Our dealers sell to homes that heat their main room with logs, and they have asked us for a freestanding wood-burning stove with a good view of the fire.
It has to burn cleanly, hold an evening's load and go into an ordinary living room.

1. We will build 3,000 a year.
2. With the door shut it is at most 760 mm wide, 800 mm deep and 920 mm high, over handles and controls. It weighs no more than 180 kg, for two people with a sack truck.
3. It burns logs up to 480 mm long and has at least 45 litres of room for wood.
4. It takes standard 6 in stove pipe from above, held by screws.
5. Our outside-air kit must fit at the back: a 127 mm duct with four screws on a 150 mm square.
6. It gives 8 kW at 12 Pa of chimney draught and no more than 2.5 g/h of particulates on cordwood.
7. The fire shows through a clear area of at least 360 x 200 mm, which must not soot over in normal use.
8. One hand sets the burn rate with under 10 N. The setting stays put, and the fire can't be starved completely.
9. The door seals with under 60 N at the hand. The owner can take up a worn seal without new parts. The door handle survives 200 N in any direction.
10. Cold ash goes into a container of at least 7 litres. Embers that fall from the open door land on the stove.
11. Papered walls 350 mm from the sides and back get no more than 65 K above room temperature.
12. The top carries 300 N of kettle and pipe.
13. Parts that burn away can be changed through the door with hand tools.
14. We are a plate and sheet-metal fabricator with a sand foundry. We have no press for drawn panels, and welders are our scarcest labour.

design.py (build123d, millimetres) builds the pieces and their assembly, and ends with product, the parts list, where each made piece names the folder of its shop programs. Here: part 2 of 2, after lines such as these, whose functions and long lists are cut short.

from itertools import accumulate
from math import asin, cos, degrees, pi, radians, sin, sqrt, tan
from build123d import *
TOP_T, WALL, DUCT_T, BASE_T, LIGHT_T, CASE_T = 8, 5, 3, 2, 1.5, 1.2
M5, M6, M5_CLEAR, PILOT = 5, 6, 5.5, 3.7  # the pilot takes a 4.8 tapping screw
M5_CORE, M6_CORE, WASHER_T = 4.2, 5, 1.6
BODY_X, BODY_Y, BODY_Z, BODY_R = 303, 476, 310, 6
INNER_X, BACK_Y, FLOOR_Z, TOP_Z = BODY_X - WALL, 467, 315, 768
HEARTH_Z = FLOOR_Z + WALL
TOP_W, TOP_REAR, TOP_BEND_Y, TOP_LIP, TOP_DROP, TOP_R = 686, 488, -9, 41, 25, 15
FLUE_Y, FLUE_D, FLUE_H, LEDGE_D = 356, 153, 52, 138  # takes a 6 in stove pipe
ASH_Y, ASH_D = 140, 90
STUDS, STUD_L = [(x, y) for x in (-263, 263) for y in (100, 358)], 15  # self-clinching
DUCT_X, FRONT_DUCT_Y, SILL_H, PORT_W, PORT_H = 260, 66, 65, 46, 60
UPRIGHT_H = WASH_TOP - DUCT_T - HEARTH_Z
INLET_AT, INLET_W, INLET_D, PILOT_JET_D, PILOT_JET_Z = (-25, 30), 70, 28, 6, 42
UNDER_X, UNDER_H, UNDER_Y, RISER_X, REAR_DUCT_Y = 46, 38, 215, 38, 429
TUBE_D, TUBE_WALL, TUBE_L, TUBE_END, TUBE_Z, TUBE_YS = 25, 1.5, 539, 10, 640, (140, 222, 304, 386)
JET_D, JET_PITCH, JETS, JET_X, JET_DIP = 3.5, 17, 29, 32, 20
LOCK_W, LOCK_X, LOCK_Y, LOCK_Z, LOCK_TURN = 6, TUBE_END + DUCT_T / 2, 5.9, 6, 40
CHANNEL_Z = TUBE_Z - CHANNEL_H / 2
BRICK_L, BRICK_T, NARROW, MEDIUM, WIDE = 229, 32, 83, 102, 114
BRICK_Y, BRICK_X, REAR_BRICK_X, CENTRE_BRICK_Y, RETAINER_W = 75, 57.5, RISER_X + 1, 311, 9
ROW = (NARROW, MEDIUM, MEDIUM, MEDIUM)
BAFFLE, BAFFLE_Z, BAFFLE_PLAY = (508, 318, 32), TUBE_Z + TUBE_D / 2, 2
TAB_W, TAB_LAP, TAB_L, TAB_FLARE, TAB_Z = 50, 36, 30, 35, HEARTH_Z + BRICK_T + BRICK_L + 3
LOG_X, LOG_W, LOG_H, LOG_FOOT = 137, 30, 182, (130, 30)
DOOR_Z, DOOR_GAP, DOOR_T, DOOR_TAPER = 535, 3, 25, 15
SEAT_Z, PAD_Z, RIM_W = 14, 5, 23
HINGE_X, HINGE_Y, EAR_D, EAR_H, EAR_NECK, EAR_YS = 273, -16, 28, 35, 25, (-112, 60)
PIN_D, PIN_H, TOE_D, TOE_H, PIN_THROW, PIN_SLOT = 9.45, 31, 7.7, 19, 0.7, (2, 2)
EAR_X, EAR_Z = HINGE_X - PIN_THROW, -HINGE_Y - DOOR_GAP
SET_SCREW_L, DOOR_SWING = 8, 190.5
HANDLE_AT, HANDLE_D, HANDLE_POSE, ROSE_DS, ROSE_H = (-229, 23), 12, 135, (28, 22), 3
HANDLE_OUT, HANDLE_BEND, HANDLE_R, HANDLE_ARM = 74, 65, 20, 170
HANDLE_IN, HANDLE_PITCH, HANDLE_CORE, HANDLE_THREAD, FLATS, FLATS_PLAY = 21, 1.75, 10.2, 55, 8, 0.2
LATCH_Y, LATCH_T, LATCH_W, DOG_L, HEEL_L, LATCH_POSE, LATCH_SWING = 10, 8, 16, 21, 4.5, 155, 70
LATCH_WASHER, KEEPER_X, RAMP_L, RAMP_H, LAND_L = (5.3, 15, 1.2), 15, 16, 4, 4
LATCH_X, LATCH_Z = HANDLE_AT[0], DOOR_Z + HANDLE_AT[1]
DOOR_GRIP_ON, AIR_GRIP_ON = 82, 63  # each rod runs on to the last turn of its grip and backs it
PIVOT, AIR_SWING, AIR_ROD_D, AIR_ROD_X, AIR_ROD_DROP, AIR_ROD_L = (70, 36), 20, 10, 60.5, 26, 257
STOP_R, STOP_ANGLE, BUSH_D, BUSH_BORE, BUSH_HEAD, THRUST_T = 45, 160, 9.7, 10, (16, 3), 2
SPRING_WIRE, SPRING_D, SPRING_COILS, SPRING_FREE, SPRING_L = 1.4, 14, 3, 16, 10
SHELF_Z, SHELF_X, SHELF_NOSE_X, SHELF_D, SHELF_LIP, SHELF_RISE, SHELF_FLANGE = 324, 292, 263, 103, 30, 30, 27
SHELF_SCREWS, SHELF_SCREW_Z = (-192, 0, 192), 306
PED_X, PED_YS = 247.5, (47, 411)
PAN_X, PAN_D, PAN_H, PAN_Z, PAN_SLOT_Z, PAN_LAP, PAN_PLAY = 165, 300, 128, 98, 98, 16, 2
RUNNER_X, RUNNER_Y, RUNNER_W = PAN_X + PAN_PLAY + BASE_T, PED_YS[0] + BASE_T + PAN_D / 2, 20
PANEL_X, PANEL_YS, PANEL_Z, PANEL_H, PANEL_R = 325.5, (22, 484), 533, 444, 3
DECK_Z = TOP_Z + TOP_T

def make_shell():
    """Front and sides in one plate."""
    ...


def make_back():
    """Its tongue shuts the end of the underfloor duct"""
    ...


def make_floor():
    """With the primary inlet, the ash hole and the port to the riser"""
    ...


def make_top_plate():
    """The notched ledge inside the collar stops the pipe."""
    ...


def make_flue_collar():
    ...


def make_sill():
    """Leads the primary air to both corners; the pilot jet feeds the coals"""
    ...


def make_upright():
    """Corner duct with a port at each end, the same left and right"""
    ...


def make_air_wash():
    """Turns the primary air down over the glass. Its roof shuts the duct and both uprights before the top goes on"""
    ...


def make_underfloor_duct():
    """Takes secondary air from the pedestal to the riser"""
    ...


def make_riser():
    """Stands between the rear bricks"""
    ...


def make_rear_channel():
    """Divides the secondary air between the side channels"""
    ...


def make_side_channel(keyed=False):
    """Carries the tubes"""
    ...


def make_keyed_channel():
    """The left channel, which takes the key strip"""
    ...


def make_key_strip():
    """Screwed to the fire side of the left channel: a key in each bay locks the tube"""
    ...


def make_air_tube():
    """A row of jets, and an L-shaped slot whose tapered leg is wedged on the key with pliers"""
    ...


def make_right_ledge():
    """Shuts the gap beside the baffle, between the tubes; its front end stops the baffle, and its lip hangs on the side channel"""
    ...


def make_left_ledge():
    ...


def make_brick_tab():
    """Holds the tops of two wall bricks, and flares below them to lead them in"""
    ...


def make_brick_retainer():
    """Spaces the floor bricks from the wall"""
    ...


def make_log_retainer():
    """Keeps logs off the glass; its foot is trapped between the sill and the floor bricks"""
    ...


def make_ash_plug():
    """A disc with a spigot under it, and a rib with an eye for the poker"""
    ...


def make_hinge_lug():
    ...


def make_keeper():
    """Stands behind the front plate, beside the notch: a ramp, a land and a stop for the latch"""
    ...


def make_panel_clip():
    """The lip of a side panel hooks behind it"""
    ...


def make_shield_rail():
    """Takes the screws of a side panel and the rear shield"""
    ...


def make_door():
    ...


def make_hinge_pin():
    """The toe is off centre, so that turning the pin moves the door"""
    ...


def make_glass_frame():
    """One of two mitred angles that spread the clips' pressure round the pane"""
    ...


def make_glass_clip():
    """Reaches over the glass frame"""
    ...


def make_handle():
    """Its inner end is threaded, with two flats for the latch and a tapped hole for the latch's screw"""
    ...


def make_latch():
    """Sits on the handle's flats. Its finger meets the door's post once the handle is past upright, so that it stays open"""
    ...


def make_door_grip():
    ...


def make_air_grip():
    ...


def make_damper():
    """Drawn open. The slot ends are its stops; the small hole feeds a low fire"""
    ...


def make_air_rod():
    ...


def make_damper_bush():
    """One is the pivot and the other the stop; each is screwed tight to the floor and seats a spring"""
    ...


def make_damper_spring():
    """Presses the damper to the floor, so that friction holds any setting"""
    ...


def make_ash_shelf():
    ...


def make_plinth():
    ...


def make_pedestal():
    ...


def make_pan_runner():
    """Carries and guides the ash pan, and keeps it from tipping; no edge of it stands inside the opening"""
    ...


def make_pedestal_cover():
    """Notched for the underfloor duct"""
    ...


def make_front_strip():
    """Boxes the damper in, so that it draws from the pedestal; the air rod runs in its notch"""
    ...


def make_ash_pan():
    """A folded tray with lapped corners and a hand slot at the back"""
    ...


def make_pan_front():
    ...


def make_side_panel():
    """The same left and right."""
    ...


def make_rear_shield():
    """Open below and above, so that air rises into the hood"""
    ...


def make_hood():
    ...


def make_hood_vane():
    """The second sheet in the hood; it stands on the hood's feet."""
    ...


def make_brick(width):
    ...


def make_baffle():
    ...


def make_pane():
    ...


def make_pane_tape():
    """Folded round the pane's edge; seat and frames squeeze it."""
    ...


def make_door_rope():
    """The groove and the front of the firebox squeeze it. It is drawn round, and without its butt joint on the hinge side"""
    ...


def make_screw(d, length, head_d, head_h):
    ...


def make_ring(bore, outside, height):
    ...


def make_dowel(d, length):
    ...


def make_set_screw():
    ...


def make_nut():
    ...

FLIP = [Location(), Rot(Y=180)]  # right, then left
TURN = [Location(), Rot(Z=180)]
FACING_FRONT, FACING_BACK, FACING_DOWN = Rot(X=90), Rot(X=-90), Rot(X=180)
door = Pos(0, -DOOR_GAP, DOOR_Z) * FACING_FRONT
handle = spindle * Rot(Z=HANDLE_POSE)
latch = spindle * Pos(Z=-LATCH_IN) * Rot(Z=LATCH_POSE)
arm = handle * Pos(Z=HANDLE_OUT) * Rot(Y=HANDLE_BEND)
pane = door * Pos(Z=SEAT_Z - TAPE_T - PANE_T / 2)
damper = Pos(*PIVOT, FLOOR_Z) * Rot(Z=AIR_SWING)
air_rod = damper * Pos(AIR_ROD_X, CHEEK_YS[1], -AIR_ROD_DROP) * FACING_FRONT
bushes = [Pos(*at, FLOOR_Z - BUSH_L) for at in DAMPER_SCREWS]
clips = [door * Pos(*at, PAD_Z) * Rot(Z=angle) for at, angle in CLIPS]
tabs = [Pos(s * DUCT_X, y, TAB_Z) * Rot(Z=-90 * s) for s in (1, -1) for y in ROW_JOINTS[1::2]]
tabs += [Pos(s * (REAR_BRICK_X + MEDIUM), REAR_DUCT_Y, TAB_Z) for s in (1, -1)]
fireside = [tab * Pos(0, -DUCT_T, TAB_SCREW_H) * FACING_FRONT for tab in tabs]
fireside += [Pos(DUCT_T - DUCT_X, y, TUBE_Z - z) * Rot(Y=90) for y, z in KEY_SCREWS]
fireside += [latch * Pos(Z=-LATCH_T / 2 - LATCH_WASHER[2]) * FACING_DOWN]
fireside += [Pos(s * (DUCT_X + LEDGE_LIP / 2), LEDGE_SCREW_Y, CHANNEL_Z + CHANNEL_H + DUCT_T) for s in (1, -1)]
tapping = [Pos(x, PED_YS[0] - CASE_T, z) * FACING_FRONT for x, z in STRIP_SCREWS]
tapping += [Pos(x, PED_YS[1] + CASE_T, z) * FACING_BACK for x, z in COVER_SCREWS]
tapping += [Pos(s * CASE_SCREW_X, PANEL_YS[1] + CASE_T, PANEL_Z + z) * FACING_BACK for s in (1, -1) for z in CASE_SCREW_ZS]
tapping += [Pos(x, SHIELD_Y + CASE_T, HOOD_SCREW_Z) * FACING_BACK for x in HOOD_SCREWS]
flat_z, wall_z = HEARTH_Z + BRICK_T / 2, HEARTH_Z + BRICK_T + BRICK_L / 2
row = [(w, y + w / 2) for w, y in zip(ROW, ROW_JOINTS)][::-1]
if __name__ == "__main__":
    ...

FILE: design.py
    floor_bricks = [(w, (s * (BRICK_X + BRICK_L / 2), y, flat_z), (0, 90, 90)) for s in (1, -1) for w, y in row]
    floor_bricks += [(WIDE, (0, CENTRE_BRICK_Y, flat_z), (90, 0, 0))]
    side_bricks = [(w, (s * (INNER_X - BRICK_T / 2), y, wall_z), (0, 0, 90)) for s in (1, -1) for w, y in row]
    rear_bricks = [(w, (s * (REAR_BRICK_X + x), BACK_Y - BRICK_T / 2, wall_z), (0, 0, 0)) for s in (1, -1) for w, x in ((WIDE, MEDIUM + WIDE / 2), (MEDIUM, MEDIUM / 2))]
    bricks = floor_bricks + side_bricks + rear_bricks

    def copies(piece, places):
        return [place * piece for place in places]

    def bricks_of(width):
        return copies(make_brick(width), [Pos(at) * Rot(turn) for w, at, turn in bricks if w == width])

    assembly = Compound(children=[
        make_shell(),  # Shell-1
        Pos(Y=BACK_Y) * make_back(),  # Back-1
        Pos(Z=FLOOR_Z) * make_floor(),  # Floor-1
        Pos(Z=TOP_Z) * make_top_plate(),  # Top plate-1
        Pos(0, FLUE_Y, DECK_Z) * make_flue_collar(),  # Flue collar-1
        Pos(Z=HEARTH_Z) * make_sill(),  # Sill-1
        *copies(make_upright(), [Pos(Z=HEARTH_Z + UPRIGHT_H / 2) * side for side in FLIP]),  # Upright
        make_air_wash(),  # Air wash-1
        Pos(Z=FLOOR_Z) * make_underfloor_duct(),  # Underfloor duct-1
        Pos(Z=HEARTH_Z) * make_riser(),  # Riser-1
        Pos(Z=CHANNEL_Z) * make_rear_channel(),  # Rear channel-1
        Pos(Z=TUBE_Z) * make_side_channel(),  # Side channel-1
        Pos(Z=TUBE_Z) * FLIP[1] * make_keyed_channel(),  # Keyed channel-1
        Pos(Z=TUBE_Z) * FLIP[1] * make_key_strip(),  # Key strip-1
        *copies(make_air_tube(), [Pos(-DUCT_X - TUBE_END, y, TUBE_Z) * Rot(X=90 + JET_DIP) for y in TUBE_YS]),  # Air tube
        make_right_ledge(),  # Right ledge-1
        make_left_ledge(),  # Left ledge-1
        *copies(make_brick_tab(), tabs),  # Brick tab
        *copies(make_screw(M5, 10, 9.5, 2.75), fireside),  # Fireside screw
        *copies(make_hinge_lug(), [Pos(HINGE_X, HINGE_Y, DOOR_Z + y) for y in EAR_YS]),  # Hinge lug
        Pos(LATCH_X, 0, LATCH_Z) * make_keeper(),  # Keeper-1
        *copies(make_panel_clip(), [Pos(Z=PANEL_Z) * side for side in FLIP]),  # Panel clip
        *copies(make_shield_rail(), [Pos(Z=PANEL_Z) * side for side in FLIP]),  # Shield rail
        *copies(make_dowel(M6, STUD_L), [Pos(*at, HEARTH_Z) * FACING_DOWN for at in STUDS]),  # Stud
        *copies(make_brick_retainer(), [Pos(0, BRICK_Y + sum(ROW) / 2, HEARTH_Z) * side * Pos(X=INNER_X) for side in TURN]),  # Brick retainer
        *bricks_of(NARROW),  # Narrow brick
        *bricks_of(MEDIUM),  # Medium brick
        *bricks_of(WIDE),  # Wide brick
        Pos(0, REAR_DUCT_Y, BAFFLE_Z) * make_baffle(),  # Baffle-1
        *copies(make_log_retainer(), [Pos(s * LOG_X, FRONT_DUCT_Y, HEARTH_Z) for s in (1, -1)]),  # Log retainer
        Pos(0, ASH_Y, HEARTH_Z) * make_ash_plug(),  # Ash plug-1
        door * make_door(),  # Door-1
        door * make_door_rope(),  # Door rope-1
        pane * make_pane(),  # Pane-1
        pane * make_pane_tape(),  # Pane tape-1
        *copies(make_glass_frame(), [door * Pos(Z=PAD_Z) * side for side in TURN]),  # Glass frame
        *copies(make_glass_clip(), clips),  # Glass clip
        *copies(make_screw(M5, 10, 9.5, 3.7), [clip * Pos(Z=-LIGHT_T) * FACING_DOWN for clip in clips]),  # Clip screw
        *copies(make_hinge_pin(), [Pos(EAR_X, HINGE_Y, DOOR_Z + y) for y in EAR_YS]),  # Hinge pin
        *copies(make_set_screw(), [door * Pos(EAR_X, y + EAR_H / 2, EAR_Z - PIN_D / 2 - SET_SCREW_L) * FACING_DOWN for y in EAR_YS]),  # Set screw
        handle * make_handle(),  # Handle-1
        latch * make_latch(),  # Latch-1
        latch * Pos(Z=-LATCH_T / 2) * FACING_DOWN * make_ring(*LATCH_WASHER),  # Latch washer-1
        arm * Pos(Z=HANDLE_ARM - DOOR_GRIP_ON) * make_door_grip(),  # Door grip-1
        damper * make_damper(),  # Damper-1
        air_rod * make_air_rod(),  # Air rod-1

        air_rod * Pos(Z=AIR_ROD_L - AIR_GRIP_ON) * make_air_grip(),  # Air grip-1
        *copies(make_damper_bush(), bushes),  # Damper bush
        *copies(make_damper_spring(), bushes),  # Damper spring
        *copies(make_ring(10.5, 20, THRUST_T), [bush * Pos(Z=SPRING_L) for bush in bushes]),  # Damper washer
        *copies(make_screw(M5, 25, 9.5, 2.75), [bush * Pos(Z=-BUSH_HEAD[1]) * FACING_DOWN for bush in bushes]),  # Damper screw
        Pos(Z=SHELF_Z) * make_ash_shelf(),  # Ash shelf-1
        *copies(make_screw(M5, 8, 9.5, 2.75), [Pos(x, -DUCT_T, SHELF_SCREW_Z) * FACING_FRONT for x in SHELF_SCREWS]),  # Shelf screw
        make_plinth(),  # Plinth-1
        make_pedestal(),  # Pedestal-1
        *copies(make_pan_runner(), [Pos(Y=RUNNER_Y) * side for side in TURN]),  # Pan runner
        *copies(make_ring(6.4, 12, WASHER_T), [Pos(*at, FLOOR_Z - BASE_T) * FACING_DOWN for at in STUDS]),  # Washer
        *copies(make_nut(), [Pos(*at, FLOOR_Z - BASE_T - WASHER_T) * FACING_DOWN for at in STUDS]),  # Nut
        Pos(Y=PED_YS[1]) * make_pedestal_cover(),  # Pedestal cover-1
        make_front_strip(),  # Front strip-1
        Pos(0, PED_YS[0], PAN_Z) * make_ash_pan(),  # Ash pan-1
        Pos(Y=PED_YS[0]) * make_pan_front(),  # Pan front-1
        *copies(make_side_panel(), [Pos(Z=PANEL_Z) * side for side in FLIP]),  # Side panel
        make_rear_shield(),  # Rear shield-1
        Pos(Z=DECK_Z) * make_hood(),  # Hood-1
        Pos(Z=DECK_Z) * make_hood_vane(),  # Hood vane-1
        *copies(make_screw(4.8, 9.5, 9.1, 4), tapping),  # Tapping screw
    ])

    PAINT = "#34363a paint"  # high-temperature stove paint

    def made(material, finish, *names):
        return {name: {"folder": name.lower().replace(" ", "_"), "material": material, "finish": finish} for name in names}

    def each(piece, count):
        return [f"{piece}-{i + 1}" for i in range(count)]

    def joined(how, first, *others):
        return [[other, first, how] for other in others]

    def put(names, way, travel):
        return {"put": names, "from": way, "travel": travel}

    def group(name, way, travel, *steps):
        return {"group": name, "steps": list(steps)}, put([f"@{name}"], way, travel)

    def lay(name, width, at, turn):
        """A brick goes in by the door. A wall brick is held aslant, lifted behind its tab and swung upright."""
        x, y, z = at
        s = 1 if x > 0 else -1
        if z == flat_z:
            return {"put": [name], "path": [[0, 0, 100], [-x / 2, 250 - y, 0], [0, -400, 0]]}
        if turn[2]:
            hinge, inward = {"at": [s * INNER_X, y, z + BRICK_L / 2], "axis": [0, s, 0]}, [[-s * 90, 0, 0], [0, 250 - y, 0]]
        else:
            hinge, inward = {"at": [x, BACK_Y, z + BRICK_L / 2], "axis": LEFT}, [[0, -120, 0], [-x / 2, 0, 0]]
        return {"put": [name], "turn": {**hinge, "angle": TAB_FLARE}, "path": [[0, 0, -41], *inward, [0, 0, 60], [0, -400, 0]]}

    RIGHT, LEFT, BACK, FRONT, UP, DOWN = [1, 0, 0], [-1, 0, 0], [0, 1, 0], [0, -1, 0], [0, 0, 1], [0, 0, -1]
    along_rod, along_arm = Plane(air_rod).z_dir, Plane(arm).z_dir
    BRICKS = {NARROW: "Narrow brick", MEDIUM: "Medium brick", WIDE: "Wide brick"}
    brick_names = [f"{BRICKS[w]}-{sum(b[0] == w for b in bricks[:i + 1])}" for i, (w, *_) in enumerate(bricks)]

    product = {
        "name": "Freestanding wood-burning stove",
        "yearly": 3000,
        "pieces": {
            **made("mild steel S235", PAINT, "Shell", "Back", "Floor", "Top plate", "Flue collar", "Sill", "Upright", "Air wash", "Underfloor duct",
                   "Riser", "Rear channel", "Side channel", "Keyed channel", "Right ledge", "Left ledge", "Brick tab", "Hinge lug", "Keeper",
                   "Log retainer", "Damper", "Ash shelf", "Plinth", "Key strip"),
            **made("alloy steel 42CrMo4", PAINT, "Handle"),  # hardened and tempered after bending
            **made("structural steel S355", PAINT, "Air rod"),  # bright drawn bar
            **made("steel DC01", PAINT, "Panel clip", "Shield rail", "Brick retainer", "Pedestal", "Pan runner", "Pedestal cover", "Front strip",
                   "Ash pan", "Pan front", "Side panel", "Rear shield", "Hood", "Hood vane", "Glass frame"),
            **made("cast iron", PAINT, "Door", "Ash plug"),
            **made("stainless steel 304", "stainless steel", "Air tube", "Damper spring"),
            **made("stainless spring steel 301", "stainless steel", "Glass clip"),
            **made("mild steel S235", "blackened steel", "Latch"),
            **made("free-cutting steel 11SMnPb30", "blackened steel", "Hinge pin", "Damper bush"),
            **made("spring steel", "nickel", "Door grip", "Air grip"),
            **{name: {"bought": f"firebrick {BRICK_L} x {w} x {BRICK_T}", "material": "ceramic", "finish": "#d8c39a paint", "grams": round(14 * w)}
               for w, name in BRICKS.items()},
            "Baffle": {"bought": "vermiculite board 508 x 318 x 32", "material": "ceramic", "finish": "#c9ad78 paint", "grams": 3100},
            "Pane": {"bought": "glass-ceramic pane 432 x 256 x 4, 760 C", "material": "glass", "finish": "clear", "grams": 1130},
            "Pane tape": {"bought": "glass-fibre gasket tape 19 mm", "material": "glass-fibre felt", "finish": "black fabric", "grams": 30},
            "Door rope": {"bought": "glass-fibre stove rope 16 mm", "material": "glass-fibre felt", "finish": "black fabric", "grams": 150},
            "Latch washer": {"bought": "large washer 5.3 x 15 x 1.2 A2", "material": "stainless steel 304", "finish": "stainless steel", "grams": 1.5},
            "Stud": {"bought": "STUD M6x15"},
            "Washer": {"bought": "ISO7089 M6"},
            "Nut": {"bought": "ISO4032 M6"},
            "Clip screw": {"bought": "ISO7045 M5x10"},
            "Set screw": {"bought": "ISO4026 M5x8"},
            "Damper screw": {"bought": "ISO7380 M5x25"},
            "Shelf screw": {"bought": "ISO7380 M5x8"},
            "Fireside screw": {"bought": "ISO7380 M5x10"},
            "Tapping screw": {"bought": "TAPPING 4.8x9.5"},
            "Damper washer": {"bought": "ISO7089 M10"},
        },
        "bodies": {
            "stove": [],
            "door": ["Door-1", "Door rope-1", "Pane-1", "Pane tape-1", *each("Glass frame", 2), *each("Glass clip", 6), *each("Clip screw", 6),
                     *each("Hinge pin", 2), *each("Set screw", 2)],
            "handle": ["Handle-1", "Latch-1", "Latch washer-1", "Fireside screw-9", "Door grip-1"],
            "damper": ["Damper-1", "Air rod-1", "Air grip-1"],
            "pan": ["Ash pan-1", "Pan front-1"],
            "plug": ["Ash plug-1"],
        },
        "joins": [
            # MIG welds; the pan's front is spot welded
            *joined("weld", "Shell-1", "Floor-1", "Back-1", "Top plate-1", "Sill-1", "Side channel-1", "Keyed channel-1", "Keeper-1", "Air wash-1",
                    *each("Upright", 2), *each("Hinge lug", 2), *each("Panel clip", 2)),
            *joined("weld", "Floor-1", "Back-1", "Sill-1", "Riser-1", "Underfloor duct-1", *each("Upright", 2)),
            *joined("weld", "Back-1", "Top plate-1", "Riser-1", "Rear channel-1", "Side channel-1", "Keyed channel-1", "Underfloor duct-1", *each("Shield rail", 2)),
            *joined("weld", "Upright-1", "Sill-1", "Air wash-1", "Side channel-1"),
            *joined("weld", "Upright-2", "Sill-1", "Air wash-1", "Keyed channel-1"),
            *joined("weld", "Rear channel-1", "Riser-1", "Side channel-1", "Keyed channel-1"),
            *joined("weld", "Plinth-1", "Pedestal-1", *each("Pan runner", 2)), *joined("weld", "Pedestal-1", *each("Pan runner", 2)),
            ["Hood vane-1", "Hood-1", "weld"], ["Pan front-1", "Ash pan-1", "weld"],  # the spot welds in the pan's own laps aren't listed
            ["Flue collar-1", "Top plate-1", "weld"], ["Air rod-1", "Damper-1", "weld"],
            *joined("press", "Floor-1", *each("Stud", 4)),
            ["Door grip-1", "Handle-1", "press"], ["Air grip-1", "Air rod-1", "press"],  # twisted on, and held by their own spring
            ["Door rope-1", "Door-1", "glue"], ["Pane tape-1", "Pane-1", "glue"],  # stove silicone; the tape is self-adhesive
            *joined("rests", "Floor-1", *brick_names[:len(floor_bricks)], *each("Brick retainer", 2), *each("Log retainer", 2)),
            *[[wall, below, "rests"] for wall, below in zip(brick_names[len(floor_bricks):], brick_names[:8] + [brick_names[i] for i in (0, 0, 4, 4)])],
            *[["Baffle-1", tube, "rests"] for tube in each("Air tube", 4)],
        ],
        "joints": [
            # The eccentric hinge pins are turned only to set the door, and are taken as part of it
            {"name": "door", "type": "hinge", "on": "stove", "moves": "door", "at": [HINGE_X, HINGE_Y, DOOR_Z], "axis": [0, 0, 1], "range": [0, DOOR_SWING],
             "after": {"latch": LATCH_SWING}, "lifts_off": True},
            # The handle's weight keeps it on either stop; with the door open it can pass 0, as far as the other side of the post
            {"name": "latch", "type": "screw", "on": "door", "moves": "handle", "at": [LATCH_X, 0, LATCH_Z], "axis": [0, 1, 0], "pitch": HANDLE_PITCH,
             "range": [0, LATCH_SWING]},
            {"name": "air", "type": "hinge", "on": "stove", "moves": "damper", "at": [*PIVOT, FLOOR_Z], "axis": [0, 0, -1], "range": [0, AIR_SWING],
             "holds_by": ["Damper washer-1", "Damper-1"]},
            {"name": "pan", "type": "slide", "on": "stove", "moves": "pan", "at": [0, PED_YS[0], PAN_Z], "axis": [0, -1, 0], "range": [0, PAN_D], "comes_out": True},
            {"name": "plug", "type": "slide", "on": "stove", "moves": "plug", "at": [0, ASH_Y, HEARTH_Z], "axis": [0, 0, 1], "range": [0, 120], "loose": True},
        ],
        "stops": [
            {"joint": "door", "at": DOOR_SWING, "between": ["Door-1", "Shell-1"]},
            {"joint": "latch", "at": 0, "between": ["Latch-1", "Keeper-1"]},
            {"joint": "latch", "at": LATCH_SWING, "between": ["Latch-1", "Door-1"]},
            {"joint": "air", "at": 0, "between": ["Damper-1", "Damper bush-2"]},
            {"joint": "air", "at": AIR_SWING, "between": ["Damper-1", "Damper bush-2"]},
            {"joint": "pan", "at": 0, "between": ["Pan front-1", "Pedestal-1"]},
        ],
        "order": [
            {"put": ["Shell-1"]},
            *group("floor", BACK, 480, {"put": ["Floor-1"]}, put(each("Stud", 4), UP, 25)),
            put(["Sill-1"], UP, 460), put(each("Hinge lug", 2), FRONT, 30), put(["Keeper-1"], BACK, 480),
            put(each("Upright", 2), UP, 460), put(["Air wash-1"], UP, 130),
            put(["Back-1"], BACK, 20), put(["Underfloor duct-1"], DOWN, 50), put(["Riser-1"], UP, 460),
            *group("secondary air", UP, 220, {"put": ["Rear channel-1"]}, put(["Keyed channel-1"], LEFT, 20), put(["Side channel-1"], RIGHT, 20),
                   put(["Key strip-1"], RIGHT, 20), put(each("Brick tab", 6), DOWN, 70),
                   put(each("Fireside screw", 2), LEFT, 20), put(each("Fireside screw", 4)[2:], RIGHT, 20),
                   put(each("Fireside screw", 6)[4:], FRONT, 20), put(each("Fireside screw", 8)[6:], RIGHT, 20),
                   put(["Right ledge-1", "Left ledge-1"], UP, 40), put(each("Fireside screw", 11)[9:], UP, 20)),
            put(["Top plate-1"], UP, 30), put(["Flue collar-1"], UP, 20),
            put(["Panel clip-1"], RIGHT, 20), put(["Panel clip-2"], LEFT, 20), put(each("Shield rail", 2), BACK, 20),
            *group("damper", DOWN, 50, {"put": ["Damper-1"]}, put(["Air rod-1"], RIGHT, 30)),
            *[put(each(piece, 2), DOWN, 50) for piece in ("Damper washer", "Damper spring", "Damper bush", "Damper screw")],
            *group("pedestal", DOWN, 50, {"put": ["Plinth-1"]}, put(each("Pan runner", 2), UP, 20), put(["Pedestal-1"], UP, 210)),
            put(each("Washer", 4), DOWN, 20), put(each("Nut", 4), DOWN, 20),
            {"put": ["Front strip-1"], "path": [[0, 0, -45], [0, -60, 0]]}, put(each("Tapping screw", 2), FRONT, 60),
            {"put": ["Pedestal cover-1"], "path": [[0, 50, 0], [0, 0, -15], [0, 40, 0]]}, put(each("Tapping screw", 6)[2:], BACK, 80),
            put(["Ash shelf-1"], FRONT, 40), put(each("Shelf screw", 3), FRONT, 150),
            *group("pan", FRONT, PAN_D + 60, {"put": ["Ash pan-1"]}, put(["Pan front-1"], FRONT, 20)),
            *[{"put": [name], "path": [[0, 0, 100], [-s * 120, 0, 0], [0, -520, 0]]} for name, s in zip(each("Brick retainer", 2), (1, -1))],
            *[lay(name, *brick) for name, brick in zip(brick_names, bricks)],
            {"put": ["Baffle-1"], "path": [[0, 0, 30], [0, -40, 0]]},
            *[{**put([tube], RIGHT, TUBE_END + DUCT_T + 2), "turn": {"at": [0, y, TUBE_Z], "axis": RIGHT, "angle": LOCK_TURN}} for tube, y in zip(each("Air tube", 4), TUBE_YS)],
            {"put": ["Ash plug-1", *each("Log retainer", 2)], "path": [[0, 0, 120], [0, -260, 0]]},
            {"group": "door", "steps": [
                {"put": ["Door-1"]}, put(["Door rope-1"], BACK, 20),
                *group("glass", BACK, 30, {"put": ["Pane-1"]}, {"put": ["Pane tape-1"], "in_place": "wound"}),  # folded over the edge
                put(["Glass frame-1"], BACK, 20), put(["Glass frame-2"], BACK, 20),
                put(each("Glass clip", 6), BACK, 20), put(each("Clip screw", 6), BACK, 20),
                put(each("Hinge pin", 2), UP, 60), put(each("Set screw", 2), BACK, 20), put(["Handle-1"], FRONT, 70),
                put(["Latch-1"], BACK, 20), put(["Latch washer-1"], BACK, 20), put(["Fireside screw-9"], BACK, 20)]},
            {"put": ["@door"], "turn": {"at": [HINGE_X, HINGE_Y, DOOR_Z], "axis": UP, "angle": 90}, "path": [[0, 0, TOE_H + 3], [0, -80, 0]]},
            *[{"put": [name], "turn": {"at": [s * BODY_X, PANEL_YS[0], 0], "axis": UP, "angle": -4.5 * s}, "path": [[0, -10, 0], [s * 60, 0, 0]]}
              for name, s in zip(each("Side panel", 2), (1, -1))],
            put(["Rear shield-1"], BACK, 20), put(each("Tapping screw", 12)[6:], BACK, 60),
            *group("hood", UP, 110, {"put": ["Hood-1"]}, put(["Hood vane-1"], FRONT, 300)), put(each("Tapping screw", 15)[12:], BACK, 20),
            put(["Door grip-1"], along_arm, DOOR_GRIP_ON + 10), put(["Air grip-1"], along_rod, AIR_GRIP_ON + 10),
        ],
        "show": [
            {"move": {"air": AIR_SWING}, "seconds": 0.7},
            {"move": {"latch": LATCH_SWING}, "seconds": 0.7},
            {"move": {"door": 110}, "seconds": 1.3},
            {"move": {"plug": 110, "pan": 200}, "seconds": 0.9},
            {"move": {"plug": 0, "pan": 0}, "seconds": 0.7},
            {"move": {"door": 0}, "seconds": 1.1},
            {"move": {"latch": 0}, "seconds": 0.6},
            {"move": {"air": AIR_SWING / 4}, "seconds": 0.5},
        ],
        "carries": [{"on": ["Top plate-1"], "newtons": 300}],  # stove pipe and kettle
        "spec": {
            "size": [TOP_W, None, DECK_Z + FLUE_H],
            "grams": 161000,
            "loads": [{"joint": "latch", "newtons": 200}, {"joint": "air", "newtons": 100}, {"on": "Ash shelf-1", "newtons": 250, "way": DOWN, "at": [0, -SHELF_D, SHELF_Z + DUCT_T]}],
            # The damper throttles the primary air but never shuts; secondary air has no valve
            "flows": [
                {"of": "air", "in": [*INLET_AT, FLOOR_Z - 2 * WALL], "out": [0, FLUE_Y, DECK_Z + 15], "open": {"air": AIR_SWING}},
                {"of": "air", "in": [0, UNDER_Y + 10, FLOOR_Z - UNDER_H / 2], "out": [0, FLUE_Y, DECK_Z + 15]},
            ],
        },
    }
    product["pieces"]["Handle"]["threads"] = [{"male": True, "d": HANDLE_D, "pitch": HANDLE_PITCH, "from": [0, 0, -HANDLE_IN], "to": [0, 0, HANDLE_THREAD - HANDLE_IN]}]
    product["pieces"]["Door"]["threads"] = [{"male": False, "d": HANDLE_D, "pitch": HANDLE_PITCH, "from": [*HANDLE_AT, 0], "to": [*HANDLE_AT, DOOR_T + ROSE_H]}]
